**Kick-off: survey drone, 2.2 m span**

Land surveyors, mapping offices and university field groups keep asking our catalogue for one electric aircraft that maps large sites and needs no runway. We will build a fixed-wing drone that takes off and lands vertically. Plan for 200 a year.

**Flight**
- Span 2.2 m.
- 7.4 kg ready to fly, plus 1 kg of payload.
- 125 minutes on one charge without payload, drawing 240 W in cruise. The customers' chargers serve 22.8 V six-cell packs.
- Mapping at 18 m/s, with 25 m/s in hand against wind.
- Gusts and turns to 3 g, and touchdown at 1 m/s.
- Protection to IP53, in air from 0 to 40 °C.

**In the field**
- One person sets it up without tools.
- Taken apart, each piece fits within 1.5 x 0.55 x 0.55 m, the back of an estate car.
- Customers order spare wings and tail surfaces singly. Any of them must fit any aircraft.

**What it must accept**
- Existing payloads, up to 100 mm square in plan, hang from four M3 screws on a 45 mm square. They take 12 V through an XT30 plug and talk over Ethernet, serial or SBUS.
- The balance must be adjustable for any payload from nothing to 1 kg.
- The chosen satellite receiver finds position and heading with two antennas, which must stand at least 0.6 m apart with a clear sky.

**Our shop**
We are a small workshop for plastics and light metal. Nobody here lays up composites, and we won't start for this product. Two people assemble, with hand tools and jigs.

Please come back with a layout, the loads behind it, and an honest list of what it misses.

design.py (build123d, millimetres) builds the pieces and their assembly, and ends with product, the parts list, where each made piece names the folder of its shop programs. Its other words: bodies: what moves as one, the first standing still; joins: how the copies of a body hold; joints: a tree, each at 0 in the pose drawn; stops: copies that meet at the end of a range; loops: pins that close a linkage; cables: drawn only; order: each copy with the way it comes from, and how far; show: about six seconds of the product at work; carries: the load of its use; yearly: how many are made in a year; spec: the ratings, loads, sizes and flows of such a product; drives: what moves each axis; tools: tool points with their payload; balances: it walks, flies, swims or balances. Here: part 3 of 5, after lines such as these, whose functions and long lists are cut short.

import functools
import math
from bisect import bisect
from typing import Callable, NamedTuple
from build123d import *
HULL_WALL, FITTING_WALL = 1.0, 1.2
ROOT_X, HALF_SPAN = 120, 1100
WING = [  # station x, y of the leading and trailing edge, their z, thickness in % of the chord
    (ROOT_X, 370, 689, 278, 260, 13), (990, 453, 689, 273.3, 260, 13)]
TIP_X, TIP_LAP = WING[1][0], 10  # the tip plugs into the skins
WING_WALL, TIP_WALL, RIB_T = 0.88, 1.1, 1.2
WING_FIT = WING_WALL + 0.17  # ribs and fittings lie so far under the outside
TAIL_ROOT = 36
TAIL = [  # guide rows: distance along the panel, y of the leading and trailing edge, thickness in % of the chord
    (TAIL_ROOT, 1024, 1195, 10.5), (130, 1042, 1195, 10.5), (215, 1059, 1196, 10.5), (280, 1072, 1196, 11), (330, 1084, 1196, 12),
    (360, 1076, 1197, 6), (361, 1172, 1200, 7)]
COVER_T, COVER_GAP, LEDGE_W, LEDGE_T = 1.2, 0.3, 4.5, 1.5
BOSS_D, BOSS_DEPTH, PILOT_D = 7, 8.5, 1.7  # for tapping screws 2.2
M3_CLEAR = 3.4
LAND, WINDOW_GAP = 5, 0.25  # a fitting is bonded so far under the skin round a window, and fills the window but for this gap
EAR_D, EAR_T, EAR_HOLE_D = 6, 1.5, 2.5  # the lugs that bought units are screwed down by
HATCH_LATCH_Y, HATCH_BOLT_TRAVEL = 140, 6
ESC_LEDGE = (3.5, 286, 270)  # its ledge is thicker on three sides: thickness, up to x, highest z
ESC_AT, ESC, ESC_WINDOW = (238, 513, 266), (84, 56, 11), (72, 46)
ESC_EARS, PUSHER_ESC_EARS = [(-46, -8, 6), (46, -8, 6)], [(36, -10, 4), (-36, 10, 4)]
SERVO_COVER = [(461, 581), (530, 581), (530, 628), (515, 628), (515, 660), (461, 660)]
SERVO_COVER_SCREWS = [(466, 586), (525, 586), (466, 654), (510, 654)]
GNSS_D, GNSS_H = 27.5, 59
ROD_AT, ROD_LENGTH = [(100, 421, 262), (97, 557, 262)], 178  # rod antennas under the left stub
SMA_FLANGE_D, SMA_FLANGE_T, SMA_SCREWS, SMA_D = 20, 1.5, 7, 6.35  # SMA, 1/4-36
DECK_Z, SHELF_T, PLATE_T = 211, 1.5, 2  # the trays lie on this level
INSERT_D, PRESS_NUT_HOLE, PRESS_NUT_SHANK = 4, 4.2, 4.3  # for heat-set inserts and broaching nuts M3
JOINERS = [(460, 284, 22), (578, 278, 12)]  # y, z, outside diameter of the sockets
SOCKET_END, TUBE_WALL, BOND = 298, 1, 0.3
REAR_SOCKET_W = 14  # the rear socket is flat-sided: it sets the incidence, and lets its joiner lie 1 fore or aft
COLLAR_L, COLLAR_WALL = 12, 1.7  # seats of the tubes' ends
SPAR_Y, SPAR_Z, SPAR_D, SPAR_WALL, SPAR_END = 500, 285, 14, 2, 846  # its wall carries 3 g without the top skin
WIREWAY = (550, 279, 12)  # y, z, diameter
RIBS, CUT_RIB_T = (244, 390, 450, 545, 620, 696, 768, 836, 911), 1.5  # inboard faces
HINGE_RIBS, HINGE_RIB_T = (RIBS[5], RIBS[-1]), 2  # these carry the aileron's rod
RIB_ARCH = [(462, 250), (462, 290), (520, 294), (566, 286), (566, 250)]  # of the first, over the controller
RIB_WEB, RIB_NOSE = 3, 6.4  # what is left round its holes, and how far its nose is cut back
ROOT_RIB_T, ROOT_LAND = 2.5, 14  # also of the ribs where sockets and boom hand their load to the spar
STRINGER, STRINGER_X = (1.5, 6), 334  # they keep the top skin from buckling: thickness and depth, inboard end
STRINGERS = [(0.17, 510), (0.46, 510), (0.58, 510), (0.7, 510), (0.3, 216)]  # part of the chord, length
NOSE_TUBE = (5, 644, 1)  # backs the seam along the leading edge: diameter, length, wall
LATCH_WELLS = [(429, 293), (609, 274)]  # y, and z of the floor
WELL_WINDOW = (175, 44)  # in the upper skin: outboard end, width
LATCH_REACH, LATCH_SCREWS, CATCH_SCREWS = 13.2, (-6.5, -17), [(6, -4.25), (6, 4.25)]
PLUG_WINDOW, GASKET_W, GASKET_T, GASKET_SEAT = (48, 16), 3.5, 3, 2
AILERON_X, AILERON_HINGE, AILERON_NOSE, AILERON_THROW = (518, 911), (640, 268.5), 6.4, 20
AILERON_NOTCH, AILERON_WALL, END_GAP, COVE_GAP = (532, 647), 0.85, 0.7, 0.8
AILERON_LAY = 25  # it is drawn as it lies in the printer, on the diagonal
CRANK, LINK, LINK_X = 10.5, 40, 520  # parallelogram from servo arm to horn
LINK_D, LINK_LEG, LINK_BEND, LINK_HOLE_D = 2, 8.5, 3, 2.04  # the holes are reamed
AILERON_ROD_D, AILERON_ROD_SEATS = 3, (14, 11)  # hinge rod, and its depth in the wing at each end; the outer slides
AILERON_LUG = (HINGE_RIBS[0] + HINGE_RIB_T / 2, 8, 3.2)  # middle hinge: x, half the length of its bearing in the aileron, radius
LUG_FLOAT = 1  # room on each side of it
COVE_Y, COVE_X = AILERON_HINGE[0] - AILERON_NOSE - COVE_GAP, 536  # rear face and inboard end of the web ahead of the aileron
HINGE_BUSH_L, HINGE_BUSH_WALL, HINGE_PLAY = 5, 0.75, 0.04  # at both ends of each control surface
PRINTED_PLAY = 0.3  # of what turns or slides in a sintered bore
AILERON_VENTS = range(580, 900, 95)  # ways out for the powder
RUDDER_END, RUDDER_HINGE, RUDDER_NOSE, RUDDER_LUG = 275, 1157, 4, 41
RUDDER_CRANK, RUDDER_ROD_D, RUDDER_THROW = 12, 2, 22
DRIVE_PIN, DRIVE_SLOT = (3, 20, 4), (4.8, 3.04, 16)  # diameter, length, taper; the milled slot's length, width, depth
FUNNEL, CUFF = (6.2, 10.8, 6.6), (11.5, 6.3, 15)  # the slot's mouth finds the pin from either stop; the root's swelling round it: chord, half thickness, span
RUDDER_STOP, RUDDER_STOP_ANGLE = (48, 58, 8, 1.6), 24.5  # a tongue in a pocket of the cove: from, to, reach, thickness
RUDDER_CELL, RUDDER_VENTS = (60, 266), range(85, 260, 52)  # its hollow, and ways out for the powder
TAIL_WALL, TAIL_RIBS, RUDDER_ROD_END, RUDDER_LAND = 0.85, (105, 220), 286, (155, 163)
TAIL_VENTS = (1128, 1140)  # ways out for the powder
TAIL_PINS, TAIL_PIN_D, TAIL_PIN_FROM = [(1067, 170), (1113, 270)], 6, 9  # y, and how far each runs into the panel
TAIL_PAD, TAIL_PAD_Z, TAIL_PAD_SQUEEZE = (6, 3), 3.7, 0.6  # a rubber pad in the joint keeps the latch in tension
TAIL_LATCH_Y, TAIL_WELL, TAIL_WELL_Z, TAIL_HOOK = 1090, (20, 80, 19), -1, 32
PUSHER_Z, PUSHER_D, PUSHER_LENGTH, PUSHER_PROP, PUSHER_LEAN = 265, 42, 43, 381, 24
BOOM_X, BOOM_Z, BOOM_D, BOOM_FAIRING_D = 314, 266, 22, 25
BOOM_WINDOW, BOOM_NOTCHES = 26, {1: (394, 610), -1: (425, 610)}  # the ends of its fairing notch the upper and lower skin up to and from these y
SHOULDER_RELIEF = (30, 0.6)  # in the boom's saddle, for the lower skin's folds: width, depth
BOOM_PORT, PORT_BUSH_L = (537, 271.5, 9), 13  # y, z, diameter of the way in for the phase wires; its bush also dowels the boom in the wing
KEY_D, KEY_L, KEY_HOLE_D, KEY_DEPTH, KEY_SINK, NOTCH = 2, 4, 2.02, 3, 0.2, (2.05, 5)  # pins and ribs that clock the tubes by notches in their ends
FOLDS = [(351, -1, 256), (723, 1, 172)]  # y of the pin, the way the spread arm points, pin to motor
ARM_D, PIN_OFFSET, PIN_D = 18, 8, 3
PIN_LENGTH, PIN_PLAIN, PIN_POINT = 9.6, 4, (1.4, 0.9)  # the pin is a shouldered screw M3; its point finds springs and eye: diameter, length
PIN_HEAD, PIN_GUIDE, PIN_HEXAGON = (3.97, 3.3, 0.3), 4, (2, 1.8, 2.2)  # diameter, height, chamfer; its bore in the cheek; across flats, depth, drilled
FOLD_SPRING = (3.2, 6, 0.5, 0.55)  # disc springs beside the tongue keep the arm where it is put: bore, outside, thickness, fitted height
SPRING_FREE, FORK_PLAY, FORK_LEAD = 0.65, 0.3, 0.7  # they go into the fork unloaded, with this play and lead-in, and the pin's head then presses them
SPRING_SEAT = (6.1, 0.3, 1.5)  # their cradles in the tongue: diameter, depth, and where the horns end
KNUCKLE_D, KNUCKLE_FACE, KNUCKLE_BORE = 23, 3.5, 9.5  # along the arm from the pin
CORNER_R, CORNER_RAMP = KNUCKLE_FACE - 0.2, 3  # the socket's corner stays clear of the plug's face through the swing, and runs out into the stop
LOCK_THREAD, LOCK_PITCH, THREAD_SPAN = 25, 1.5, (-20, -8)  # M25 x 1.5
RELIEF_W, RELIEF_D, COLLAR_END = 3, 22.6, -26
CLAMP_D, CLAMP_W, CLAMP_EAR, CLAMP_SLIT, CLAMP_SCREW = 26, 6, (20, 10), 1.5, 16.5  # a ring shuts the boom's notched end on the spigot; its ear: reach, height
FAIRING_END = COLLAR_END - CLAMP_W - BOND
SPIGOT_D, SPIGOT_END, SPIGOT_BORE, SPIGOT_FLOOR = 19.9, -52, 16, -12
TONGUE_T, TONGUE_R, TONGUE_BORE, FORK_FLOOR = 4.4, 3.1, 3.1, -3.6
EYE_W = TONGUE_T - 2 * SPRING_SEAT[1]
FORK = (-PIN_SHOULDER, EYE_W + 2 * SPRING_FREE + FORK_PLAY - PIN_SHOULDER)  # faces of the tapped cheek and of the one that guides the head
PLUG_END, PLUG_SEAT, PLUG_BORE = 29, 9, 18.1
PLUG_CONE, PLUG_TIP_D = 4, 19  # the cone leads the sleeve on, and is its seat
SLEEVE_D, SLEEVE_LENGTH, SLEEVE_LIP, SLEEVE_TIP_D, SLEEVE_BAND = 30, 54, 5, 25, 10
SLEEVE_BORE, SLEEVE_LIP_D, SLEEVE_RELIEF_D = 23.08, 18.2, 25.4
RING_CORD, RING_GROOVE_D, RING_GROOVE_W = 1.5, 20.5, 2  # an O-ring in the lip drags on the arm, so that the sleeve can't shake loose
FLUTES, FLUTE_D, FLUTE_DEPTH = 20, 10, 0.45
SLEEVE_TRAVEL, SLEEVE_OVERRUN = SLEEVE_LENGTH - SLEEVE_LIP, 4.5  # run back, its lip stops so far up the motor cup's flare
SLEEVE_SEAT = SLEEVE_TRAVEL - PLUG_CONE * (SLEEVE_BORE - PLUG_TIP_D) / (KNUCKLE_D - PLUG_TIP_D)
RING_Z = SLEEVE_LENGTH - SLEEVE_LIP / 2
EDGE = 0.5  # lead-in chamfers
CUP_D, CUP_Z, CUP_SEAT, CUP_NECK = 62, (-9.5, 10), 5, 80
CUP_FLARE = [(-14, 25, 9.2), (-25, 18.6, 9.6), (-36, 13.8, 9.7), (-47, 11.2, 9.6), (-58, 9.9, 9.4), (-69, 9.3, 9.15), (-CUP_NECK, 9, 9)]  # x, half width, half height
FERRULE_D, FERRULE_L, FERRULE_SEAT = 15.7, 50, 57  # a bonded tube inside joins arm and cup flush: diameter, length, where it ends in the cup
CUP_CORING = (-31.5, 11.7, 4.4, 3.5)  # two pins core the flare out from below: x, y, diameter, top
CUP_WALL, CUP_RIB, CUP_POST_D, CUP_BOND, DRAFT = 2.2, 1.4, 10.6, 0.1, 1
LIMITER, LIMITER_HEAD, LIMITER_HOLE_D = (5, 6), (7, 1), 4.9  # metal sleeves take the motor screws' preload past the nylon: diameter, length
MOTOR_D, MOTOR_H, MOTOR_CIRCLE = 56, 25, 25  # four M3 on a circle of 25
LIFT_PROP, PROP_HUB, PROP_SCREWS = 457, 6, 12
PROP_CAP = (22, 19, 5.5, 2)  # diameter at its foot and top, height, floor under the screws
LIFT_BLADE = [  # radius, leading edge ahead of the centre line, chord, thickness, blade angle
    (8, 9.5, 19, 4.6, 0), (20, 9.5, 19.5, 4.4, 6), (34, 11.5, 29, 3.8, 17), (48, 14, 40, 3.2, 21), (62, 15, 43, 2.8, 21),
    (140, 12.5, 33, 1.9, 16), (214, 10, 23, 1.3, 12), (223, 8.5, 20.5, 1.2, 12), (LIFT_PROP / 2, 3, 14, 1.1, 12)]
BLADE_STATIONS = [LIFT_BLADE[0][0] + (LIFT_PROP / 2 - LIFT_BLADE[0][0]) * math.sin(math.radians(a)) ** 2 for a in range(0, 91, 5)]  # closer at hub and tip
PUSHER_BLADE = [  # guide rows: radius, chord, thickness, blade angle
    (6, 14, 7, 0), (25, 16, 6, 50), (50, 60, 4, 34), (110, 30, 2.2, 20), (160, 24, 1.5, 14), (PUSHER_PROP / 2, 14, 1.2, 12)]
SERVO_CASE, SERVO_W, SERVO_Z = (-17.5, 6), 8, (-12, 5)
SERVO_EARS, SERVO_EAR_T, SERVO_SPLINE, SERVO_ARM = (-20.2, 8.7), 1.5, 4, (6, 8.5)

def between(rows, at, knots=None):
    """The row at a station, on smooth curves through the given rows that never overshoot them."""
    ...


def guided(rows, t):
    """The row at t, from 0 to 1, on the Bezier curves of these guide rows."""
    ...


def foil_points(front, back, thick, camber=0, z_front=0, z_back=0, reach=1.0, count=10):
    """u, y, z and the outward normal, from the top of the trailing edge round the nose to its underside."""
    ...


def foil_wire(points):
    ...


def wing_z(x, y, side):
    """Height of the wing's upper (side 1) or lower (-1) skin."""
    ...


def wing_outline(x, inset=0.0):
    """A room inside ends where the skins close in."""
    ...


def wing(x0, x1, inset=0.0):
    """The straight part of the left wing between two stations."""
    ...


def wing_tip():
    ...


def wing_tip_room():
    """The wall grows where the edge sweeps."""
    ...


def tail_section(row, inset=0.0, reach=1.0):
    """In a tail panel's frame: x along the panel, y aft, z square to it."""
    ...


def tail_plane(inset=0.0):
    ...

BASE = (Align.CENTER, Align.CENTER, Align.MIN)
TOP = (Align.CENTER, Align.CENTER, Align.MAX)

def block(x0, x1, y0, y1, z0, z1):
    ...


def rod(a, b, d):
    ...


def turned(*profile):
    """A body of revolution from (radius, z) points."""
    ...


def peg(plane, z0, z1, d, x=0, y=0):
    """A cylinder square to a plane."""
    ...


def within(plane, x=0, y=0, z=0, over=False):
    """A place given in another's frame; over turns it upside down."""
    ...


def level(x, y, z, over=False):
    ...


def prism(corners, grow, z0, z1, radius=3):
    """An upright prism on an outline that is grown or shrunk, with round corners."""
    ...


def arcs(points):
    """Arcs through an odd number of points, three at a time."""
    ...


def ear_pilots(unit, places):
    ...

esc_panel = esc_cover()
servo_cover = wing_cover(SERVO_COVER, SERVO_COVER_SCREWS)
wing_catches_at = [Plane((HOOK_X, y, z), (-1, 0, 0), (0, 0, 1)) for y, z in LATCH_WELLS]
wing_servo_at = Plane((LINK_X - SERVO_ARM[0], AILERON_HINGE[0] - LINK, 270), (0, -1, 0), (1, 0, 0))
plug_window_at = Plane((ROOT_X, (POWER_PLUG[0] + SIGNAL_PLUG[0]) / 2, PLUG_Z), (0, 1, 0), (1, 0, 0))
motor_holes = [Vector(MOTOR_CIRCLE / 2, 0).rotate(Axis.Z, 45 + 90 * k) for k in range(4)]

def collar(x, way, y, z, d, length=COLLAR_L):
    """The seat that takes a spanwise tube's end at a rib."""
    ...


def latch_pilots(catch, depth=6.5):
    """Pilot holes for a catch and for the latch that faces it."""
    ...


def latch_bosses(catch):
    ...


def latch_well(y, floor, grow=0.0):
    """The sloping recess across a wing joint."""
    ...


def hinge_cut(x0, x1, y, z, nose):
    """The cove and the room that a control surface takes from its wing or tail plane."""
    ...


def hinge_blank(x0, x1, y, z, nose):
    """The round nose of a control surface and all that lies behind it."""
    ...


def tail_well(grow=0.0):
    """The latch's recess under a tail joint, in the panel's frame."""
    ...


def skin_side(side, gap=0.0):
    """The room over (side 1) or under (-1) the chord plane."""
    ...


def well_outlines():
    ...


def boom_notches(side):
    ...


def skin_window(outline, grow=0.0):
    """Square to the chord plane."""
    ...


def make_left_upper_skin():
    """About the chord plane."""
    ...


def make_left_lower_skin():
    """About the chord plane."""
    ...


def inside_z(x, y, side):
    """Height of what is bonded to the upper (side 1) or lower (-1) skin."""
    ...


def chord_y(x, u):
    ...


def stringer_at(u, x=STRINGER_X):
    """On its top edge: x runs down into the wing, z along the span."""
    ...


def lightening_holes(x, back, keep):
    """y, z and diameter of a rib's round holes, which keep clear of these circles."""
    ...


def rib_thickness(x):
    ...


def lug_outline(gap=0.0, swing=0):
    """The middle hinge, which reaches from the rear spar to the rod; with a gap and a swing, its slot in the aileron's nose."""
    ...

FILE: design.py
def make_rib(k):
    """Drawn flat: x aft, y up. The same rib serves both wings; those ahead of the aileron end on the rear spar."""
    x, thick = RIBS[k - 1], rib_thickness(RIBS[k - 1])
    front = chord_y(x + thick, 0) + RIB_NOSE
    back = COVE_Y - CUT_RIB_T - BOND / 2 if AILERON_X[0] < x < AILERON_X[1] else chord_y(x, 0.91)
    top, low = ([(y, inside_z(x + thick, y, side)) for y in (front + (back - front) * (i / 12) ** 2 for i in range(13))] for side in (1, -1))
    notches = [stringer_at(u, x + thick / 2) for u, length in STRINGERS if STRINGER_X < x < STRINGER_X + length]
    bores = [(SPAR_Y, SPAR_Z, SPAR_D + PRINTED_PLAY)] * (SOCKET_END < x < SPAR_END) + [WIREWAY] * (SOCKET_END < x < AILERON_X[0])
    bores += [(*AILERON_HINGE, AILERON_ROD_D + PRINTED_PLAY)] * (x in HINGE_RIBS) + [(*JOINERS[0][:2], JOINERS[0][2] + BOND)] * (x < SOCKET_END)
    keep = bores + [(*tuple(within(at, STRINGER[1]).origin)[1:], 3) for at in notches]
    with BuildPart() as rib:
        with BuildSketch():
            add(Face(Wire([*arcs(top), *arcs(low), *(Edge.make_line(top[i], low[i]) for i in (0, -1))])))
            if x == HINGE_RIBS[0]:
                with Locations(AILERON_HINGE):
                    add(lug_outline())
            if x < SOCKET_END:
                Polygon(*RIB_ARCH[::-1], align=None, mode=Mode.SUBTRACT)
                with Locations(JOINERS[1][:2]):
                    Rectangle(REAR_SOCKET_W + BOND, JOINERS[1][2] + BOND, mode=Mode.SUBTRACT)
                keep.append((SPAR_Y + 20, SPAR_Z, 150))
            for y, z, d in bores + lightening_holes(x, back, keep):
                with Locations((y, z)):
                    Circle(d / 2, mode=Mode.SUBTRACT)
            for at in notches:
                with Locations((at.origin.Y, at.origin.Z)):
                    Rectangle(2 * STRINGER[1] + BOND, STRINGER[0] + 1.5 * BOND, math.degrees(math.atan2(at.x_dir.Z, at.x_dir.Y)), mode=Mode.SUBTRACT)
        extrude(amount=thick)
    return rib.part


def make_rear_spar():
    """Drawn flat: x along the span, y up. It closes the wing ahead of the aileron."""
    x0, x1 = COVE_X + BOND / 2, AILERON_X[1] - BOND / 2
    edge = lambda x, side: (x, side * min(side * inside_z(x, y, side) for y in (COVE_Y - CUT_RIB_T, COVE_Y)))
    with BuildPart() as spar:
        with BuildSketch():
            Polygon(edge(x0, -1), edge(x1, -1), edge(x1, 1), edge(x0, 1), align=None)
            with Locations((AILERON_LUG[0], AILERON_HINGE[1])):
                Rectangle(HINGE_RIB_T + BOND, 2 * AILERON_LUG[2] + BOND, mode=Mode.SUBTRACT)
        extrude(amount=CUT_RIB_T)
    return spar.part


def make_stringer(length):
    """Along z, its bonded edge on x = 0."""
    with BuildPart() as stringer:
        with BuildSketch():
            Rectangle(STRINGER[1], STRINGER[0], align=(Align.MIN, Align.CENTER))
        extrude(amount=length)
    return stringer.part


def make_nose_tube():
    return make_tube(*NOSE_TUBE)


def web(x, thick, keep):
    """A rib that is part of a sintered fitting."""
    holes = [rod((x - 1, y, z), (x + thick + 1, y, z), d) for y, z, d in lightening_holes(x, WING[0][2], keep)]
    return block(x, x + thick, 360, 700, 250, 315).cut(*holes)


def rear_socket(x0, x1, grow):
    y, z, d = JOINERS[1]
    return block(x0, x1, y - REAR_SOCKET_W / 2 - grow, y + REAR_SOCKET_W / 2 + grow, z - d / 2 - grow, z + d / 2 + grow)


def socket_seats(x, way):
    return [collar(x, way, *JOINERS[0]), rear_socket(*sorted((x, x + way * COLLAR_L)), COLLAR_WALL)]


def tube_bores():
    """For the two sockets and the spar."""
    y, z, d = JOINERS[0]
    return [rod((ROOT_X - 1, y, z), (SOCKET_END, y, z), d + BOND), rear_socket(ROOT_X - 1, SOCKET_END, BOND / 2),
            rod((ROOT_X + ROOT_RIB_T, SPAR_Y, SPAR_Z), (SPAR_END, SPAR_Y, SPAR_Z), SPAR_D + PRINTED_PLAY)]


@functools.cache
def make_left_root_rib():
    """With a land for the skins, seats for sockets and spar, and the two latches' wells."""
    x1 = WELL_WINDOW[0] + LAND + 3
    tops = [block(ROOT_X - 1, x1 + 1, 360, 700, floor - 3, 320) for _, floor in LATCH_WELLS]
    with BuildPart() as room:
        add(wing(ROOT_X + ROOT_RIB_T, x1 + 2, WING_FIT + FITTING_WALL))
        add([*socket_seats(ROOT_X, 1), collar(ROOT_X, 1, SPAR_Y, SPAR_Z, SPAR_D)], mode=Mode.SUBTRACT)
    with BuildPart() as rib:
        add([block(ROOT_X - 1, ROOT_X + ROOT_LAND, 360, 700, 250, 315), *(skin_window(outline, LAND) & top for outline, top in zip(well_outlines(), tops))])
        add(wing(ROOT_X, x1, WING_FIT), mode=Mode.INTERSECT)
        add(room.part, mode=Mode.SUBTRACT)
        add([*socket_seats(ROOT_X, 1), collar(ROOT_X, 1, SPAR_Y, SPAR_Z, SPAR_D)])
        for (y, floor), catch, outline, top in zip(LATCH_WELLS, wing_catches_at, well_outlines(), tops):
            add((wing(ROOT_X, x1) & skin_window(outline, -WINDOW_GAP) & top) - (wing(ROOT_X - 1, x1 + 1, WING_FIT + 0.5) - latch_well(y, floor, 1.4)))
            add(latch_bosses(catch)[2:])
            add([latch_well(y, floor), *latch_pilots(catch)[2:]], mode=Mode.SUBTRACT)
        add(tube_bores(), mode=Mode.SUBTRACT)
        with BuildSketch(plug_window_at):
            RectangleRounded(*PLUG_WINDOW, 3)
        extrude(amount=ROOT_RIB_T + 1, both=True, mode=Mode.SUBTRACT)
    return rib.part


@functools.cache
def make_left_boom_frame():
    """The boom's saddle and the ends of its fairing, with the web that takes the rotors' thrust to the spar, and the rib where the sockets end."""
    boom, (port_y, port_z, port_d) = [(BOOM_X, y + way * FAIRING_END, BOOM_Z) for y, way, _ in FOLDS], BOOM_PORT
    rib_x, x1 = SOCKET_END + RIB_T - ROOT_RIB_T, BOOM_X + BOOM_WINDOW / 2 + LAND
    keep, fairing_rod = [(SPAR_Y, SPAR_Z, SPAR_D), WIREWAY, BOOM_PORT, *((y, z, d + 5) for y, z, d in JOINERS)], rod(*boom, BOOM_FAIRING_D)
    (width, depth), (front, rear) = SHOULDER_RELIEF, BOOM_NOTCHES[-1]
    relief = lambda wall: (block(BOOM_X - width / 2 - wall, BOOM_X + width / 2 + wall, front - wall, rear + wall, 250, BOOM_Z + 3)
                           - wing(rib_x - 4, x1 + 3, WING_FIT + depth + wall))
    with BuildPart() as room:
        add(wing(rib_x - 3, x1 + 2, WING_FIT + FITTING_WALL))
        add([web(rib_x, ROOT_RIB_T, keep), block(BOOM_X - ROOT_RIB_T / 2, BOOM_X + ROOT_RIB_T / 2, 360, 700, BOOM_Z, 315), fairing_rod], mode=Mode.SUBTRACT)
        add(relief(FITTING_WALL), mode=Mode.SUBTRACT)
    with BuildPart() as flush:  # what fills the skins' notches
        add([skin_window(outline, -WINDOW_GAP) & skin_side(side) for side in (1, -1) for outline in boom_notches(side)])
        add(wing(BOOM_X - BOOM_WINDOW, BOOM_X + BOOM_WINDOW).fuse(fairing_rod), mode=Mode.INTERSECT)
    with BuildPart() as frame:
        add([wing(rib_x - 1, x1, WING_FIT), flush.part])
        add([room.part, relief(0), esc_panel.surround(BOND) - esc_panel.skin(COVER_T + esc_panel.bed + LEDGE_T + BOND)], mode=Mode.SUBTRACT)
        add(socket_seats(SOCKET_END, -1))
        add([*tube_bores(), rod(*boom, BOOM_D + BOND)], mode=Mode.SUBTRACT)
        add([rod((rib_x - 2, port_y, port_z), (BOOM_X, port_y, port_z), port_d), rod((rib_x - 2, *WIREWAY[:2]), (x1, *WIREWAY[:2]), WIREWAY[2])], mode=Mode.SUBTRACT)
    return frame.part


@functools.cache
def make_left_controller_frame():
    """The controller panel's ledge, which is thin where it passes under the boom's frame."""
    (thick, x1, top), under = ESC_LEDGE, COVER_T + esc_panel.bed
    with BuildPart() as frame:
        add(prism(esc_panel.outline, LAND, 255, top))
        add([esc_panel.skin(under + thick), esc_panel.skin(under + LEDGE_T) & block(x1, BOOM_X, 360, 700, 250, 315)], mode=Mode.SUBTRACT)
        add(prism(esc_panel.outline, -LEDGE_W, 255, top), mode=Mode.SUBTRACT)
        add(esc_panel.bosses())
        add([ring for ring in esc_panel.collars() if ring.center().X > x1])
        add(esc_panel.skin(WING_FIT), mode=Mode.INTERSECT)
        add(esc_panel.seating(), mode=Mode.SUBTRACT)
    return frame.part


def aileron_rod_way():
    x0, x1 = AILERON_X[0] - AILERON_ROD_SEATS[0], AILERON_X[1]
    return rod((x0, *AILERON_HINGE), (x1, *AILERON_HINGE), AILERON_ROD_D + PRINTED_PLAY)


@functools.cache
def make_left_servo_frame():
    """The servo cover's ledge, with the walls round the aileron's inner end and the seat of its rod."""
    (y, z), end, x0 = AILERON_HINGE, AILERON_X[0], SERVO_COVER[0][0] - LAND - 3
    walls = [block(end - CUT_RIB_T, COVE_X + 1, COVE_Y - CUT_RIB_T, 700, 250, 290), block(end - AILERON_ROD_SEATS[0] - 2, end, y - 4, y + 4, z - 5, z + 12)]
    with BuildPart() as room:
        add([wing(x0 - 2, COVE_X + 2, COVER_T + servo_cover.bed + LEDGE_T), block(x0 - 2, COVE_X + 2, 570, 650, 267, 290), servo_cover.opening()])
        add([*servo_cover.collared_bosses(), *walls], mode=Mode.SUBTRACT)
    with BuildPart() as frame:
        add([prism(SERVO_COVER, LAND, 255, 273), *walls])
        add(wing(x0, COVE_X, WING_FIT), mode=Mode.INTERSECT)
        add(room.part, mode=Mode.SUBTRACT)
        add([*servo_cover.seating(), block(end, COVE_X + 2, COVE_Y, 710, 240, 300), aileron_rod_way()], mode=Mode.SUBTRACT)
    return frame.part


@functools.cache
def make_left_wing_tip():
    """Its lip is drawn without taper, and slides in between the skins."""
    lip = lambda inset: Solid.extrude(Face(wing_outline(TIP_X, inset)), (-TIP_LAP, 0, 0))
    with BuildPart() as tip:
        add([wing_tip(), lip(WING_FIT)])
        add([lip(WING_FIT + FITTING_WALL), wing_tip_room() - block(TIP_X - 1, TIP_X + RIB_T, 400, 700, 250, 315)], mode=Mode.SUBTRACT)
        add([rod((TIP_X - 1, y, 279), (TIP_X + 3, y, 279), 14) for y in (SPAR_Y, WIREWAY[0])], mode=Mode.SUBTRACT)  # ways out for the powder
    return tip.part


def bush_seats(x0, x1, y, z, d):
    """For the two bushes of a control surface, and the way of its rod between them."""
    seats = [rod((x - way, y, z), (x + way * HINGE_BUSH_L, y, z), d + 2 * HINGE_BUSH_WALL + BOND) for x, way in ((x0, 1), (x1, -1))]
    return [rod((x0, y, z), (x1, y, z), d + PRINTED_PLAY), *seats]


def horn_tab(play=0.0):
    """Where the horn is bonded into the aileron."""
    y, z = AILERON_NOTCH[1], AILERON_HINGE[1]
    return block(LINK_X + 0.5 - play, LINK_X + 0.5 + PLATE_T + play, y - 1, y + 13 + play, 250, z - 1)


@functools.cache
def make_left_aileron():
    x0, x1 = AILERON_X[0] + END_GAP, AILERON_X[1] - END_GAP
    (y, z), (lug_x, lug_w, _) = AILERON_HINGE, AILERON_LUG
    with BuildPart() as room:
        add(wing(AILERON_NOTCH[0] + 12, x1 - 12, AILERON_WALL))
        add(hinge_blank(x0, x1, y, z, AILERON_NOSE - AILERON_WALL - 0.05), mode=Mode.INTERSECT)
        add(block(lug_x - lug_w, lug_x + lug_w, y - 10, y + 6, 250, 290), mode=Mode.SUBTRACT)  # bearing at the middle hinge
    with BuildPart() as aileron:
        add(wing(x0 - 5, x1 + 5))
        add(hinge_blank(x0, x1, y, z, AILERON_NOSE), mode=Mode.INTERSECT)
        add(room.part, mode=Mode.SUBTRACT)
        add([block(x0 - 1, AILERON_NOTCH[0], y - 10, AILERON_NOTCH[1], 250, 290), horn_tab(BOND / 2)], mode=Mode.SUBTRACT)
        add(bush_seats(AILERON_NOTCH[0], x1, y, z, AILERON_ROD_D), mode=Mode.SUBTRACT)
        with BuildSketch(Plane((lug_x, y, z), (0, 1, 0), (1, 0, 0))):
            add(lug_outline(END_GAP, AILERON_THROW))
        extrude(amount=HINGE_RIB_T / 2 + LUG_FLOAT, both=True, mode=Mode.SUBTRACT)
        add(rod((x0 + 10, y + 13, z - 2.3), (x1 + 1, y + 13, z - 2.3), 5) - block(0, AILERON_NOTCH[0] + 20, 0, 999, 0, 999), mode=Mode.SUBTRACT)  # way out for the powder
        with Locations(*((x, y - AILERON_NOSE, z) for x in AILERON_VENTS)):
            Cylinder(2.2, 6, rotation=(90, 0, 0), mode=Mode.SUBTRACT)
    with BuildPart() as laid:
        add(aileron.part, rotation=(0, 0, AILERON_LAY))
    return laid.part


@functools.cache
def make_left_controller_panel():
    x, y, z = ESC_AT
    with BuildPart() as panel:
        add(esc_panel.plate(block(x - ESC[0] / 2 - 1, x + ESC[0] / 2 + 1, y - ESC[1] / 2 - 1, y + ESC[1] / 2 + 1, 255, z)))
        with BuildSketch(level(x, y, z)):
            RectangleRounded(*ESC_WINDOW, 2)
        extrude(amount=8, both=True, mode=Mode.SUBTRACT)
        add([peg(level(x + ear_x, y + ear_y, z), -2.3, high, EAR_D) for ear_x, ear_y, high in ESC_EARS])
        add([*esc_panel.screw_holes(), *ear_pilots(level(*ESC_AT), ESC_EARS)], mode=Mode.SUBTRACT)
    return panel.part


@functools.cache
def make_left_servo_cover():
    x, y, z = wing_servo_at.origin
    with BuildPart() as cover:
        add(servo_cover.plate(block(x - 16, x - 13.6, y - SERVO_EARS[1] - 2.5, SERVO_COVER_SCREWS[-1][1] - 2, 255, z - 3.5)))  # with a rib against the servo's torque
        add([block(x - 16, x, y - ear - 2.5, y - ear + 2.5, wing_z(x, y - ear, -1) + 0.6, z + SERVO_W / 2) for ear in SERVO_EARS])  # servo posts
        add([peg(wing_servo_at, -8, 1, PILOT_D, ear) for ear in SERVO_EARS], mode=Mode.SUBTRACT)
        with BuildSketch(level(LINK_X + 1.5, y, z)):  # slot for the arm
            RectangleRounded(8, 17, 2)
        extrude(amount=-15, mode=Mode.SUBTRACT)
        add(servo_cover.screw_holes(), mode=Mode.SUBTRACT)
    return cover.part


def mirrored(left, about=Plane.YZ):
    with BuildPart() as right:
        add(left.mirror(about))
    return right.part


def make_right_upper_skin():
    return mirrored(make_left_upper_skin())


def make_right_lower_skin():
    return mirrored(make_left_lower_skin())


def make_right_controller_frame():
    return mirrored(make_left_controller_frame())


def make_right_root_rib():
    return mirrored(make_left_root_rib())


def make_right_boom_frame():
    return mirrored(make_left_boom_frame())


def make_right_servo_frame():
    return mirrored(make_left_servo_frame())


def make_right_wing_tip():
    return mirrored(make_left_wing_tip())


def make_right_aileron():
    return mirrored(make_left_aileron())


def make_right_controller_panel():
    return mirrored(make_left_controller_panel())


def make_right_servo_cover():
    return mirrored(make_left_servo_cover())


def make_horn():
    """Drawn flat about the hinge line: x aft, y up."""
    root = AILERON_NOTCH[1] - AILERON_HINGE[0]
    with BuildPart() as horn:
        with BuildSketch() as side:
            Polygon((root + 13, -1), (root, -1), (-3.5, -CRANK + 2), (-3.5, -CRANK - 3.5), (3, -CRANK - 3.5), (root + 13, -7), align=None)
            fillet(side.vertices().group_by(Axis.X)[0], 2.5)
            with Locations((0, -CRANK)):
                Circle(LINK_HOLE_D / 2, mode=Mode.SUBTRACT)
        extrude(amount=PLATE_T)
    return horn.part


def make_pushrod():
    """A wire along x with both ends bent down."""
    with BuildPart() as pushrod:
        with BuildLine(Plane.XZ) as path:
            FilletPolyline((0, -LINK_LEG), (0, 0), (LINK, 0), (LINK, -LINK_LEG), radius=LINK_BEND)
        with BuildSketch(Plane.XY.offset(-LINK_LEG)):
            Circle(LINK_D / 2)
        sweep(path=path.line)
    return pushrod.part


# ================================================================ Tail
@functools.cache
def make_left_tail_panel():
    """In the panel's frame."""
    catch = Plane((TAIL_HOOK, TAIL_LATCH_Y, TAIL_WELL_Z), (-1, 0, 0), (0, 0, -1))
    cove, (stop0, stop1, reach, thick) = RUDDER_HINGE - RUDDER_NOSE - COVE_GAP, RUDDER_STOP
    lift = Vector(reach, thick / 2).rotate(Axis.Z, RUDDER_STOP_ANGLE).Y
    pocket = lambda grow: block(stop0 - END_GAP - grow, stop1 + END_GAP + grow, RUDDER_HINGE - reach - END_GAP - grow, RUDDER_HINGE, -lift - grow, lift + grow)
    with BuildPart() as room:
        add(tail_plane(TAIL_WALL))
        add([block(0, TAIL_ROOT + 2, 1000, 1210, -20, 20), block(0, RUDDER_END + 14, cove - RIB_T, 1210, -20, 20)], mode=Mode.SUBTRACT)
        add([block(s - RIB_T, s + RIB_T, 1000, 1210, -20, 20) for s in (*TAIL_RIBS, *(end for _, end in TAIL_PINS))], mode=Mode.SUBTRACT)
        add([rod((TAIL_ROOT, y, 0), (TAIL_ROOT + 12, y, 0), TAIL_PIN_D + 3) for y, _ in TAIL_PINS], mode=Mode.SUBTRACT)
        add([tail_well(1.2), *latch_bosses(catch)[2:], pocket(RIB_T)], mode=Mode.SUBTRACT)
    with BuildPart() as panel:
        add(tail_plane())
        add(room.part, mode=Mode.SUBTRACT)
        add(hinge_cut(RUDDER_LUG, RUDDER_END, RUDDER_HINGE, 0, RUDDER_NOSE), mode=Mode.SUBTRACT)
        add([block(0, RUDDER_LUG + 1, RUDDER_HINGE + 3, 1210, -20, 20), tail_well(), pocket(0)], mode=Mode.SUBTRACT)
        add([rod((0, y, 0), (end, y, 0), TAIL_PIN_D + BOND) for y, end in TAIL_PINS] + latch_pilots(catch)[2:], mode=Mode.SUBTRACT)
        add(rod((0, RUDDER_HINGE, 0), (RUDDER_ROD_END, RUDDER_HINGE, 0), RUDDER_ROD_D + BOND), mode=Mode.SUBTRACT)
        add([rod((0, y, 0), (RUDDER_END + 5, y, 0), 6) for y in TAIL_VENTS], mode=Mode.SUBTRACT)
    return panel.part


def make_right_tail_panel():
    return mirrored(make_left_tail_panel(), Plane.XY)


def make_ruddervator():
    s0, s1, drive_y = TAIL_ROOT + END_GAP, RUDDER_END - END_GAP, RUDDER_HINGE + RUDDER_CRANK
    (stop0, stop1, reach, thick), (cuff_chord, cuff_half, cuff_span) = RUDDER_STOP, CUFF
    with BuildPart() as room:
        add(Solid.make_loft([tail_section(guided(TAIL, k / 14), WING_WALL, 0.93) for k in range(9)]))
        add(hinge_blank(*RUDDER_CELL, RUDDER_HINGE, 0, RUDDER_NOSE - WING_WALL), mode=Mode.INTERSECT)
        add(block(*RUDDER_LAND, 1100, RUDDER_HINGE + RUDDER_NOSE, -20, 20), mode=Mode.SUBTRACT)  # middle bearing
    with BuildPart() as rudder:
        add(tail_plane())
        add(hinge_blank(s0, s1, RUDDER_HINGE, 0, RUDDER_NOSE), mode=Mode.INTERSECT)
        with BuildSketch(Plane.XZ.offset(-drive_y + 0.5)):  # cuff
            Polygon((s0, -cuff_half), (s0 + 3, -cuff_half), (s0 + cuff_span, -2.5), (s0 + cuff_span, 2.5), (s0 + 3, cuff_half), (s0, cuff_half), align=None)
        extrude(amount=cuff_chord / 2, both=True)
        add(block(stop0, stop1, RUDDER_HINGE - reach, RUDDER_HINGE, -thick / 2, thick / 2))  # tongue
        add(room.part, mode=Mode.SUBTRACT)
        add(block(0, RUDDER_LUG + END_GAP, 1100, RUDDER_HINGE + 6, -20, 20), mode=Mode.SUBTRACT)
        add(bush_seats(RUDDER_LUG + END_GAP, s1, RUDDER_HINGE, 0, RUDDER_ROD_D), mode=Mode.SUBTRACT)
        with Locations(*((s, RUDDER_HINGE - RUDDER_NOSE, 0) for s in RUDDER_VENTS)):
            Cylinder(2.1, 5, rotation=(90, 0, 0), mode=Mode.SUBTRACT)
        with BuildSketch(Plane.YZ.offset(s0)):  # takes the servo arm's pin: close across the chord, free along it
            with Locations((drive_y, 0)):
                SlotOverall(*DRIVE_SLOT[:2])
        extrude(amount=DRIVE_SLOT[2], mode=Mode.SUBTRACT)
        for depth, ahead, size in ((0, 0.5, FUNNEL[:2]), (FUNNEL[2], 0, [side + 0.2 for side in DRIVE_SLOT[:2]])):
            with BuildSketch(Plane.YZ.offset(s0 + depth)):
                with Locations((drive_y - ahead, 0)):
                    RectangleRounded(*size, 1.5)
        loft(mode=Mode.SUBTRACT)
    return rudder.part


# ================================================================ Folding arms: z along the tube from the pin, x toward the pin
def socket_profile():
    """Outside of the hinge socket as (radius, z), from its face back."""
    nose, thread, tenon = KNUCKLE_D / 2, LOCK_THREAD / 2, SPIGOT_D / 2
    t0, t1 = THREAD_SPAN
    return [(nose - EDGE, KNUCKLE_FACE), (nose, KNUCKLE_FACE - EDGE), (nose, t1), (thread, t1 - 1), (thread, t0), (RELIEF_D / 2, t0),
            (RELIEF_D / 2, t0 - RELIEF_W), (thread, t0 - RELIEF_W), (thread, COLLAR_END), (tenon, COLLAR_END),
            (tenon, SPIGOT_END + EDGE), (tenon - EDGE, SPIGOT_END)]

def make_hinge_socket():
    with BuildPart() as socket:
        with BuildSketch(Plane.XZ):
            Polygon(*socket_profile(), (SPIGOT_BORE / 2, SPIGOT_END), (SPIGOT_BORE / 2, SPIGOT_FLOOR),
                    (KNUCKLE_BORE / 2, SPIGOT_FLOOR + (SPIGOT_BORE - KNUCKLE_BORE) / 2 / math.tan(math.radians(59))),
                    (KNUCKLE_BORE / 2, KNUCKLE_FACE), align=None)
        revolve()
        with BuildSketch(Plane.YZ):  # fork, with a lead-in at its mouth
            cheeks = [[(y, FORK_FLOOR), (y, KNUCKLE_FACE - FORK_LEAD), (y + way * FORK_LEAD, KNUCKLE_FACE)] for y, way in zip(FORK, (-1, 1))]
            Polygon(*cheeks[1], *reversed(cheeks[0]), align=None)
        extrude(amount=KNUCKLE_D, mode=Mode.SUBTRACT)
        with BuildSketch(Plane.XZ):  # the outer corner is rounded about the pin, for the plug to swing past
            with Locations((PIN_OFFSET, 0)):
                Polygon((0, 0), (6, 0), (6, 6), (-CORNER_RAMP, 6), (-CORNER_RAMP, KNUCKLE_FACE), (0, CORNER_R), align=None)
                Circle(CORNER_R, mode=Mode.SUBTRACT)
        extrude(amount=12, both=True, mode=Mode.SUBTRACT)
        add([rod((PIN_OFFSET, 0, 0), (PIN_OFFSET, y, 0), d) for y, d in ((-12, PIN_D), (12, PIN_GUIDE))], mode=Mode.SUBTRACT)  # tapped M3, and reamed
        add(rod((0, 0, COLLAR_END - KEY_DEPTH), (12, 0, COLLAR_END - KEY_DEPTH), KEY_HOLE_D), mode=Mode.SUBTRACT)
    return socket.part


def make_hinge_plug():
    outside, seat = KNUCKLE_D / 2, PLUG_BORE / 2
    with BuildPart() as plug:
        with BuildSketch(Plane.XZ):
            Polygon((KNUCKLE_BORE / 2, KNUCKLE_FACE), (outside, KNUCKLE_FACE), (outside, PLUG_END - PLUG_CONE), (PLUG_TIP_D / 2, PLUG_END),
                    (seat, PLUG_END), (seat, PLUG_SEAT), (KNUCKLE_BORE / 2, PLUG_SEAT), align=None)
        revolve()
        add(rod((0, 0, PLUG_SEAT + KEY_DEPTH), (12, 0, PLUG_SEAT + KEY_DEPTH), KEY_HOLE_D), mode=Mode.SUBTRACT)
        with BuildSketch(Plane.XZ):  # tongue
            with Locations((PIN_OFFSET, 0)):
                Circle(TONGUE_R)
                Rectangle(2 * TONGUE_R, KNUCKLE_FACE, align=(Align.CENTER, Align.MIN))
                Circle(TONGUE_BORE / 2, mode=Mode.SUBTRACT)
        extrude(amount=TONGUE_T / 2, both=True)
        with BuildSketch(Plane.XZ.offset(EYE_W / 2), Plane.XZ.offset(-TONGUE_T / 2)):  # cradles of the disc springs
            with Locations((PIN_OFFSET, 0)):
                Circle(SPRING_SEAT[0] / 2)
            with Locations((PIN_OFFSET, SPRING_SEAT[2])):
                Rectangle(8, 8, align=(Align.CENTER, Align.MAX))
        extrude(amount=SPRING_SEAT[1], mode=Mode.SUBTRACT)
    return plug.part


def make_hinge_pin():
    """Its shoulder on z = 0."""
    (head, high, edge), (point, taper), (flats, deep, drilled) = PIN_HEAD, PIN_POINT, PIN_HEXAGON
    with BuildPart() as pin:
        with BuildSketch(Plane.XZ):
            Polygon((0, -PIN_LENGTH), (point / 2, -PIN_LENGTH), (PIN_D / 2, taper - PIN_LENGTH), (PIN_D / 2, 0), (head / 2, 0), (head / 2, high - edge),
                    (head / 2 - edge, high), (0, high), align=None)
        revolve()
        with BuildSketch(Plane.XY.offset(high)):
            RegularPolygon(flats / 2, 6, major_radius=False)
        extrude(amount=-deep, mode=Mode.SUBTRACT)
        with Locations((0, 0, high)):
            Hole(flats / 2 - 0.025, drilled)
    return pin.part


def clamp_outline():
    reach, high = CLAMP_EAR
    with BuildSketch() as outline:
        Circle(CLAMP_D / 2)
        Rectangle(reach, high, align=(Align.MIN, Align.CENTER))
        fillet(outline.vertices().filter_by(lambda v: abs(v.Y) > 1), 1)
        Circle(BOOM_D / 2, mode=Mode.SUBTRACT)
        Rectangle(reach + 1, CLAMP_SLIT, align=(Align.MIN, Align.CENTER), mode=Mode.SUBTRACT)
    return outline.sketch


def make_boom_clamp():
    """Drawn flat: x outboard, y up."""
    with BuildPart() as clamp:
        extrude(clamp_outline(), amount=CLAMP_W)
        add([rod((CLAMP_SCREW, 0, CLAMP_W / 2), (CLAMP_SCREW, way * CLAMP_EAR[1], CLAMP_W / 2), d) for way, d in ((1, M3_CLEAR), (-1, 3))], mode=Mode.SUBTRACT)
    return clamp.part


def make_lock_sleeve():
    """Its mouth on z = 0."""
    outside, thread, bore, lip = SLEEVE_D / 2, LOCK_THREAD / 2, SLEEVE_BORE / 2, SLEEVE_LIP_D / 2
    threaded = THREAD_SPAN[1] - THREAD_SPAN[0]
    with BuildPart() as sleeve:
        with BuildSketch(Plane.XZ):
            Polygon((thread, 0), (outside - EDGE, 0), (outside, EDGE), (outside, SLEEVE_TRAVEL), (SLEEVE_TIP_D / 2, SLEEVE_LENGTH),
                    (lip, SLEEVE_LENGTH), (lip, SLEEVE_TRAVEL), (PLUG_TIP_D / 2, SLEEVE_TRAVEL), (bore, SLEEVE_SEAT),
                    (bore, threaded + RELIEF_W), (SLEEVE_RELIEF_D / 2, threaded + RELIEF_W), (SLEEVE_RELIEF_D / 2, threaded), (thread, threaded), align=None)
        revolve()
        with Locations((0, 0, RING_Z)):
            Cylinder(RING_GROOVE_D / 2, RING_GROOVE_W, mode=Mode.SUBTRACT)
        with BuildSketch(Plane.XY.offset(SLEEVE_BAND)):
            with PolarLocations(outside + FLUTE_D / 2 - FLUTE_DEPTH, FLUTES):
                Circle(FLUTE_D / 2)
        extrude(amount=SLEEVE_LENGTH, mode=Mode.SUBTRACT)
    return sleeve.part


def bowl(inset):
    """The round part of a motor cup, or the room in it."""
    r, low, high = CUP_D / 2 - inset, CUP_Z[0] + inset, CUP_Z[1] + inset
    with BuildPart() as body:
        with BuildSketch(Plane.XZ):
            with BuildLine():
                lean = high * math.tan(math.radians(DRAFT)) * (1 if inset else -1)
                Polyline((r, 0), (r + lean, high), (0, high), (0, low), (r + low, low))
                RadiusArc((r + low, low), (r, 0), low * 1.02)
            make_face()
        revolve()
    return body.part


def cup_body():
    """About the motor's axis at the height of the arm, which comes from -x. Two lugs key it to the notches in the arm's end."""
    with BuildPart() as body:
        for x, wide, tall in CUP_FLARE:
            with BuildSketch(Plane.YZ.offset(x)):
                Ellipse(wide + 0.01, tall)
        loft()
        add(bowl(0))
        with BuildSketch(Plane.YZ.offset(-CUP_NECK)):
            Circle(ARM_D / 2 - 0.02)
            Rectangle(ARM_D, KEY_D, mode=Mode.INTERSECT)
        extrude(amount=EDGE - NOTCH[1])
    return body.part


def cup_room():
    """What the core takes out, leaving four posts for the motor and their ribs."""
    with BuildPart() as room:
        add(bowl(CUP_WALL))
        with BuildSketch(Plane.XY.offset(CUP_SEAT)):
            with Locations(*motor_holes):
                Circle(CUP_POST_D / 2)
        extrude(amount=CUP_Z[0] - CUP_SEAT, taper=-DRAFT, mode=Mode.SUBTRACT)
        with BuildSketch(Plane.XY.offset(CUP_SEAT - 1)):
            with PolarLocations((MOTOR_CIRCLE + CUP_D) / 4, 4, 45):
                Rectangle((CUP_D - MOTOR_CIRCLE) / 2, CUP_RIB)
        extrude(amount=CUP_Z[0] - CUP_SEAT, taper=-DRAFT / 2, mode=Mode.SUBTRACT)
    return room.part


def cup_holes():
    """Counterbored seats of the motor screws' sleeves, the flare's coring, and cooling holes."""
    low, seat, head = CUP_Z[0] - 1, CUP_SEAT - LIMITER[1] + LIMITER_HEAD[1], LIMITER_HEAD[0] / 2
    screws = turned((0, low), (head + 0.35, low), (head + 0.15, seat), (LIMITER_HOLE_D / 2, seat), (LIMITER_HOLE_D / 2, CUP_SEAT), (0, CUP_SEAT))
    vent = turned((0, low), (2.8, low), (2.7, CUP_Z[0] + CUP_WALL), (0, CUP_Z[0] + CUP_WALL))
    x, y, d, top = CUP_CORING
    cores = [Pos(x, side * y) * turned((0, low), (d / 2 + 0.25, low), (d / 2, top), (0, top)) for side in (1, -1)]
    return [*(Pos(p) * screws for p in motor_holes), *cores, vent, *(Rot(0, 0, 90 * k) * Pos(MOTOR_CIRCLE / 2 + 3, 0) * vent for k in range(4))]


def cup_bore(outside=NOTCH[1] + 1):
    """Seat of the ferrule, and the way for the wires."""
    seat, taper = (FERRULE_D + CUP_BOND) / 2, math.tan(math.radians(0.55))
    way = [(seat - 0.3 - taper * (FERRULE_SEAT - z), z) for z in (22, FERRULE_SEAT)]
    mouth = [(seat + taper * (z - FERRULE_SEAT), z) for z in (FERRULE_SEAT, CUP_NECK + outside)]
    return Rot(0, -90, 0) * turned((0, 22), *way, *mouth, (0, CUP_NECK + outside))


def make_motor_cup():
    with BuildPart() as cup:
        add(cup_body())
        add([cup_room(), cup_bore(), *cup_holes()], mode=Mode.SUBTRACT)
    return cup.part


# ================================================================ Bought parts
def make_tapping_screw(d, length):
    head, high = 1.9 * d, 0.83 * d
    with BuildPart() as screw:
        add(turned((0, -length), (0.1 * d, -length), (d / 2, 0.8 * d - length), (d / 2, 0), (head / 2, 0), (head / 2, 0.58 * high), (0.33 * head, high), (0, high)))
        with Locations((0, 0, high)):  # cross recess
            for angle in (0, 90):
                Box(d, 0.22 * d, high, rotation=(0, 0, angle), mode=Mode.SUBTRACT)
    return screw.part


def make_button_screw(d, length):
    head, high = 1.9 * d, 0.55 * d
    with BuildPart() as screw:
        add(turned((0, -length), (0.39 * d, -length), (d / 2, 0.12 * d - length), (d / 2, 0), (head / 2, 0), (head / 2, 0.15 * high),
                   (0.455 * head, 0.4 * high), (0.35 * head, 0.75 * high), (0.2 * head, high), (0, high)))
        with BuildSketch(Plane.XY.offset(high)):
            RegularPolygon(0.31 * d, 6, major_radius=False)
        extrude(amount=-0.6 * high, mode=Mode.SUBTRACT)
    return screw.part


def make_tube(d, length, wall=TUBE_WALL, lead_in=0.0):
    with BuildPart() as tube:
        Cylinder(d / 2, length, align=BASE)
        if lead_in:
            chamfer(tube.edges().filter_by(GeomType.CIRCLE), lead_in)
        Hole(d / 2 - wall)
    return tube.part


def make_notched_tube(d, length):
    """Slit across at both ends, along x."""
    with BuildPart() as tube:
        add(make_tube(d, length))
        with Locations((0, 0, 0), (0, 0, length)):
            Box(d + 2, NOTCH[0], 2 * NOTCH[1], mode=Mode.SUBTRACT)
    return tube.part


def make_rear_wing_socket():
    with BuildPart() as tube:
        with BuildSketch():
            RectangleRounded(REAR_SOCKET_W, JOINERS[1][2], 2 * TUBE_WALL)
            offset(amount=-TUBE_WALL, mode=Mode.SUBTRACT)
        extrude(amount=SOCKET_END - ROOT_X)
    return tube.part


def make_hinge_bush(d):
    return make_tube(d + 2 * HINGE_BUSH_WALL, HINGE_BUSH_L, HINGE_BUSH_WALL - HINGE_PLAY / 2)


def make_disc_spring():
    bore, outside, thick, high = FOLD_SPRING
    return turned((bore / 2, high - thick), (outside / 2, 0), (outside / 2, thick), (bore / 2, high))


def make_tail_pad():
    d, high = TAIL_PAD
    return turned((0, 0), (d / 2, 0), (d / 2 - 0.5, -high), (0, -high))


def make_washer(bore, d, thick):
    return make_tube(d, thick, (d - bore) / 2)


def make_o_ring():
    with BuildPart() as ring:
        Torus((ARM_D + RING_CORD) / 2, RING_CORD / 2)
    return ring.part


def make_insert():
    return turned((1.5, -6), (INSERT_D / 2, -6), (INSERT_D / 2, 0), (1.5, 0))


def make_press_nut():
    """Its body on z = 0, its knurled shank below."""
    return turned((1.5, -1.5), (PRESS_NUT_SHANK / 2, -1.5), (PRESS_NUT_SHANK / 2, 0), (2.8, 0), (2.8, 1.5), (1.5, 1.5))


def make_limiter():
    """A knurled compression limiter for M3, its end on z = 0 and its head below."""
    (d, length), (head, thick) = LIMITER, LIMITER_HEAD
    return turned((M3_CLEAR / 2, -length), (head / 2, -length), (head / 2, thick - length), (d / 2, thick - length), (d / 2, -EDGE), (d / 2 - 0.15, 0), (M3_CLEAR / 2, 0))


def make_lock_nut():
    """M4, with a nylon insert."""
    with BuildPart() as nut:
        with BuildSketch():
            RegularPolygon(3.5, 6, major_radius=False)
        extrude(amount=3.2)
        add(turned((0, 3.2), (3.3, 3.2), (3.3, 4.5), (2.8, 5), (0, 5)))
        Hole(2)
    return nut.part


def make_pin(d, length):
    return turned((0, 0), (0.4 * d, 0), (d / 2, 0.1 * d), (d / 2, length - 0.1 * d), (0.4 * d, length), (0, length))


def make_boom():
    """Along z, drilled at its middle; x is outboard, y down."""
    front, rear = (y + way * COLLAR_END for y, way, _ in FOLDS)
    y, z, d = BOOM_PORT
    with BuildPart() as boom:
        add(make_notched_tube(BOOM_D, rear - front))
        add(rod((-BOOM_D, BOOM_Z - z, y - front), (0, BOOM_Z - z, y - front), d), mode=Mode.SUBTRACT)
    return boom.part


def make_hexagon(length):
    """A nut or standoff M3."""
    with BuildPart() as hexagon:
        with BuildSketch():
            RegularPolygon(2.75, 6, major_radius=False)
            Circle(1.5, mode=Mode.SUBTRACT)
        extrude(amount=length)
    return hexagon.part


def make_stud_standoff(length, stud):
    """M3, tapped at its top, its stud below z = 0."""
    with BuildPart() as standoff:
        add(make_hexagon(length))
        add(turned((0, -stud), (1.2, -stud), (1.5, 0.3 - stud), (1.5, length - stud - 1), (0, length - stud - 1)))
    return standoff.part


def make_stator(d, pillar, bearing, bearings_z, slot=0):
    """Foot and bearing pillar of an outrunner; a slot in the foot lets its leads straight out through the mounting face."""
    bore, width = bearing[1:]
    with BuildPart() as stator:
        Cylinder(d / 2, 4.5, align=BASE)
        Cylinder(bore / 2 + 2, pillar, align=BASE)
        Hole(bore / 2 - 1)
        with Locations((0, 0, bearings_z[0] + width), (0, 0, pillar + 1)):
            Cylinder(bore / 2, width + 1, align=TOP, mode=Mode.SUBTRACT)
        Cylinder(bore / 2, bearings_z[0], align=BASE, mode=Mode.SUBTRACT)
        with Locations(*motor_holes):
            Cylinder(1.5, 4.5, align=BASE, mode=Mode.SUBTRACT)
        if slot:
            add(block(-slot / 2, slot / 2, bore / 2 + 2, d, 0, 4.5), mode=Mode.SUBTRACT)
    return stator.part


def make_windings(d, bore, z0, z1):
    """Twelve wound teeth."""
    with BuildPart() as windings:
        with BuildSketch(Plane.XY.offset(z0)):
            Circle(d / 2)
            Circle(bore / 2, mode=Mode.SUBTRACT)
            with PolarLocations(d / 2, 12):
                Rectangle(0.35 * d, 1.5, mode=Mode.SUBTRACT)
        extrude(amount=z1 - z0)
    return windings.part


def make_bearing(bore, d, width):
    return turned((bore / 2, 0), (d / 2, 0), (d / 2, width), (bore / 2, width))


def make_lift_bell():
    r = MOTOR_D / 2
    with BuildPart() as bell:
        add(turned((0, 1), (1.98, 1), (1.98, 19.5), (r - 6, 19.5), (r - 2.7, 18), (r, 18), (r, 20), (r - 3, 22.5), (11, 23.5), (10, MOTOR_H),
                   (1.98, MOTOR_H), (1.98, MOTOR_H + 4), (0, MOTOR_H + 4)))
        with BuildSketch(Plane.XY.offset(18)):  # cooling windows
            with PolarLocations(18, 6):
                SlotOverall(13, 6.5, rotation=90)
        extrude(amount=8, mode=Mode.SUBTRACT)
        with Locations(*((x * PROP_SCREWS / 2, 0, MOTOR_H) for x in (-1, 1))):
            Hole(1.5, 5)
    return bell.part


def make_magnet_ring():
    return turned((25.4, 6.5), (MOTOR_D / 2, 6.5), (MOTOR_D / 2, 18), (25.4, 18))


def make_pusher_bell():
    r, z = PUSHER_D / 2, PUSHER_LENGTH
    return turned((0, 1), (2.98, 1), (2.98, z - 4), (r - 3, z - 4), (r - 3, 5), (r, 5), (r, z - 4), (r - 4, z - 1), (9, z - 1), (9, z),
                  (3, z), (3, z + 18), (0, z + 18))


def make_spinner():
    return turned((3, 0), (8, 0), (7.4, 5), (5.6, 10), (3, 14.5), (0, 17), (0, 10), (3, 10))


def blade_section(radius, lead, chord, thick, angle, hand, z):
    """Of a blade along +x; hand 1 turns anticlockwise about z and blows toward -z."""
    return foil_wire([Vector(radius, hand * (lead - y), h).rotate(Axis.X, hand * angle) + Vector(0, 0, z)
                      for _, y, h, _, _ in foil_points(0, chord, 100 * thick / chord, 2)])


def pusher_blade(z):
    rows = [guided(PUSHER_BLADE, k / 8) for k in range(9)]
    return Solid.make_loft([blade_section(radius, (rows[-1][1] + 0.4 * chord) / 2.8, chord, *rest, -1, z) for radius, chord, *rest in rows])


def make_lift_propeller(hand):
    with BuildPart() as prop:
        Cylinder(13, PROP_HUB, align=BASE)
        with PolarLocations(0, 2):
            add(Solid.make_loft([blade_section(*between(LIFT_BLADE, radius), hand, PROP_HUB / 2 - 0.3) for radius in BLADE_STATIONS]))
        Hole(2.03)
        with GridLocations(PROP_SCREWS, 1, 2, 1):
            Hole(1.6)
    return prop.part


def make_propeller_cap():
    foot, top, high, floor = PROP_CAP
    with BuildPart() as cap:
        add(turned((2, 0), (foot / 2, 0), (foot / 2, floor), (top / 2, high), (2, high)))
        with Locations((0, 0, high)):
            with GridLocations(PROP_SCREWS, 1, 2, 1):
                CounterBoreHole(1.6, 3.05, high - floor)
    return cap.part


def make_pusher_propeller():
    with BuildPart() as prop:
        Cylinder(10, 10, align=BASE)
        with PolarLocations(0, 2):
            add(pusher_blade(5).mirror(Plane.XY.offset(5)))
        Hole(3.03)
    return prop.part


def make_servo_case():
    (x0, x1), (z0, z1) = SERVO_CASE, SERVO_Z
    with BuildPart() as case:
        add(block(x0, x1, -SERVO_W / 2, SERVO_W / 2, z0, z1))
        add(block(SERVO_EARS[0] - 2.4, SERVO_EARS[1] + 2.4, -SERVO_W / 2, SERVO_W / 2, 0, SERVO_EAR_T))
        with Locations(*((x, 0, SERVO_EAR_T) for x in SERVO_EARS)):
            Hole(1.2, SERVO_EAR_T)
        with Locations((0, 0, z1)):
            Hole(SERVO_SPLINE / 2 + 0.03, 6)
    return case.part


def make_servo_output():
    top = SERVO_ARM[1]
    return turned((0, SERVO_Z[1] - 6), (SERVO_SPLINE / 2, SERVO_Z[1] - 6), (SERVO_SPLINE / 2, top - 0.2), (1, top - 0.2), (1, top - 5), (0, top - 5))


def make_servo_arm(reach, pin=None):
    """On the servo's spline, along x: with a hole at its end, or with a tapered pin."""
    z0, z1 = SERVO_ARM
    with BuildPart() as arm:
        with BuildSketch(Plane.XY.offset(z0)):
            Circle(3.5)
            with Locations((reach, 0)):
                Circle(3 if pin else 2.4)
            make_hull()
            Circle(SERVO_SPLINE / 2, mode=Mode.SUBTRACT)
        extrude(amount=z1 - z0)
        if pin:
            d, length, taper = pin
            add(Pos(reach, 0, z1) * turned((0, 0), (d / 2, 0), (d / 2, length - taper), (0.3, length), (0, length)))
        else:
            add(rod((reach, 0, z0), (reach, 0, z1), LINK_HOLE_D), mode=Mode.SUBTRACT)
    return arm.part


def make_latch():
    """A draw latch, shut: base, lever and wire bail, the pivot over x = 0 and the bail toward +x."""
    with BuildPart() as latch:
        add(block(-21, 2.7, -3.7, 3.7, 0, 0.8))  # base
        with BuildSketch(Plane.XZ):  # lever
            with Locations((0, 5)):
                Circle(3.8)
            with Locations((-4, 3.6), (-18, 7.1)):
                Circle(1.7)
            make_hull()
            Polygon((-18, 8), (-21, 8), (-25, 9.6), (-25, 10.4), (-21, 8.8), (-18, 8.8), align=None)
            with Locations((0, 2.5)):
                Rectangle(5.4, 5)
        extrude(amount=4.7, both=True)
        add(block(-22, 5, -3.2, 3.2, 0.8, 8), mode=Mode.SUBTRACT)
        with BuildSketch(Plane.XY.offset(2.7)):  # bail
            with Locations(((LATCH_REACH - 3.1) / 2, 0)):
                RectangleRounded(LATCH_REACH + 6.7, 15, 2.6)
                RectangleRounded(LATCH_REACH + 3.1, 11.4, 0.8, mode=Mode.SUBTRACT)
        extrude(amount=1.8)
        add(block(-9.5, -2, -3.2, 3.2, 0.8, 8), mode=Mode.SUBTRACT)
        with Locations(*((x, 0, 0.8) for x in LATCH_SCREWS)):  # the driver reaches the screws through the lever
            Cylinder(1.25, 0.8, align=TOP, mode=Mode.SUBTRACT)
            Cylinder(2.5, 12, align=BASE, mode=Mode.SUBTRACT)
    return latch.part


def make_catch():
    """The bail bears on its hook at x = 0."""
    with BuildPart() as catch:
        with BuildSketch():
            with Locations((6, 0)):
                RectangleRounded(7, 15, 1.2)
            with Locations(*CATCH_SCREWS):
                Circle(1.25, mode=Mode.SUBTRACT)
        extrude(amount=0.8)
        with BuildSketch(Plane.XZ):
            Polygon((3, 0), (3, 0.8), (0, 0.8), (0, 5), (1.6, 6.4), (1.1, 7), (-0.8, 5.4), (-0.8, 0), align=None)
        extrude(amount=3.5, both=True)
    return catch.part


def make_hatch_latch():
    """The case of a spring bolt, under the hatch; the bolt shoots toward +x."""
    with BuildPart() as case:
        add(block(-14, 12, -6, 6, -9, -2))
        add([rod((-12, 0, -5.5), (13, 0, -5.5), 3.1), block(3.5 - HATCH_BOLT_TRAVEL, 6.5, -1.6, 1.6, -5.5, 0)], mode=Mode.SUBTRACT)
    return case.part


def make_hatch_bolt():
    with BuildPart() as bolt:
        add(Plane((-4, 0, -5.5), z_dir=(1, 0, 0)) * turned((0, 0), (1.5, 0), (1.5, 24), (0.6, 26), (0, 26)))
        add(Pos(5, 0, -5.5) * turned((0, 0), (1.45, 0), (1.45, 7), (2, 7.5), (2, 17), (1.3, 18), (0, 18)))
    return bolt.part


def make_sma_socket():
    """SMA flange socket, 1/4-36, the flange on z = 0."""
    with BuildPart() as socket:
        add(turned((0, -7), (2.5, -7), (2.5, 0), (SMA_FLANGE_D / 2, 0), (SMA_FLANGE_D / 2, SMA_FLANGE_T), (SMA_D / 2, SMA_FLANGE_T), (SMA_D / 2, 11), (0, 11)))
        with GridLocations(2 * SMA_SCREWS, 1, 2, 1):
            Hole(1.25)
    return socket.part


def make_gnss_antenna():
    r = GNSS_D / 2
    return turned((SMA_D / 2, 0), (r + 0.5, 0), (r + 0.5, 3), (r, 3.5), (r, 17), (r - 0.7, 18), (r - 1, GNSS_H - 1.5), (r - 2.5, GNSS_H),
                  (0, GNSS_H), (0, 8), (SMA_D / 2, 8))


def make_rod_plug():
    return turned((SMA_D / 2, 5), (4.5, 5), (4.5, 13), (3.5, 14), (3.5, 17), (5, 18), (5, 23), (3, 23), (3, 31), (0, 31), (0, 11), (SMA_D / 2, 11))


def make_rod_whip():
    return turned((0, 31), (3, 31), (3, 23), (6.3, 23), (6.5, 26), (6.5, 100), (4.8, ROD_LENGTH - 3), (3, ROD_LENGTH), (0, ROD_LENGTH))
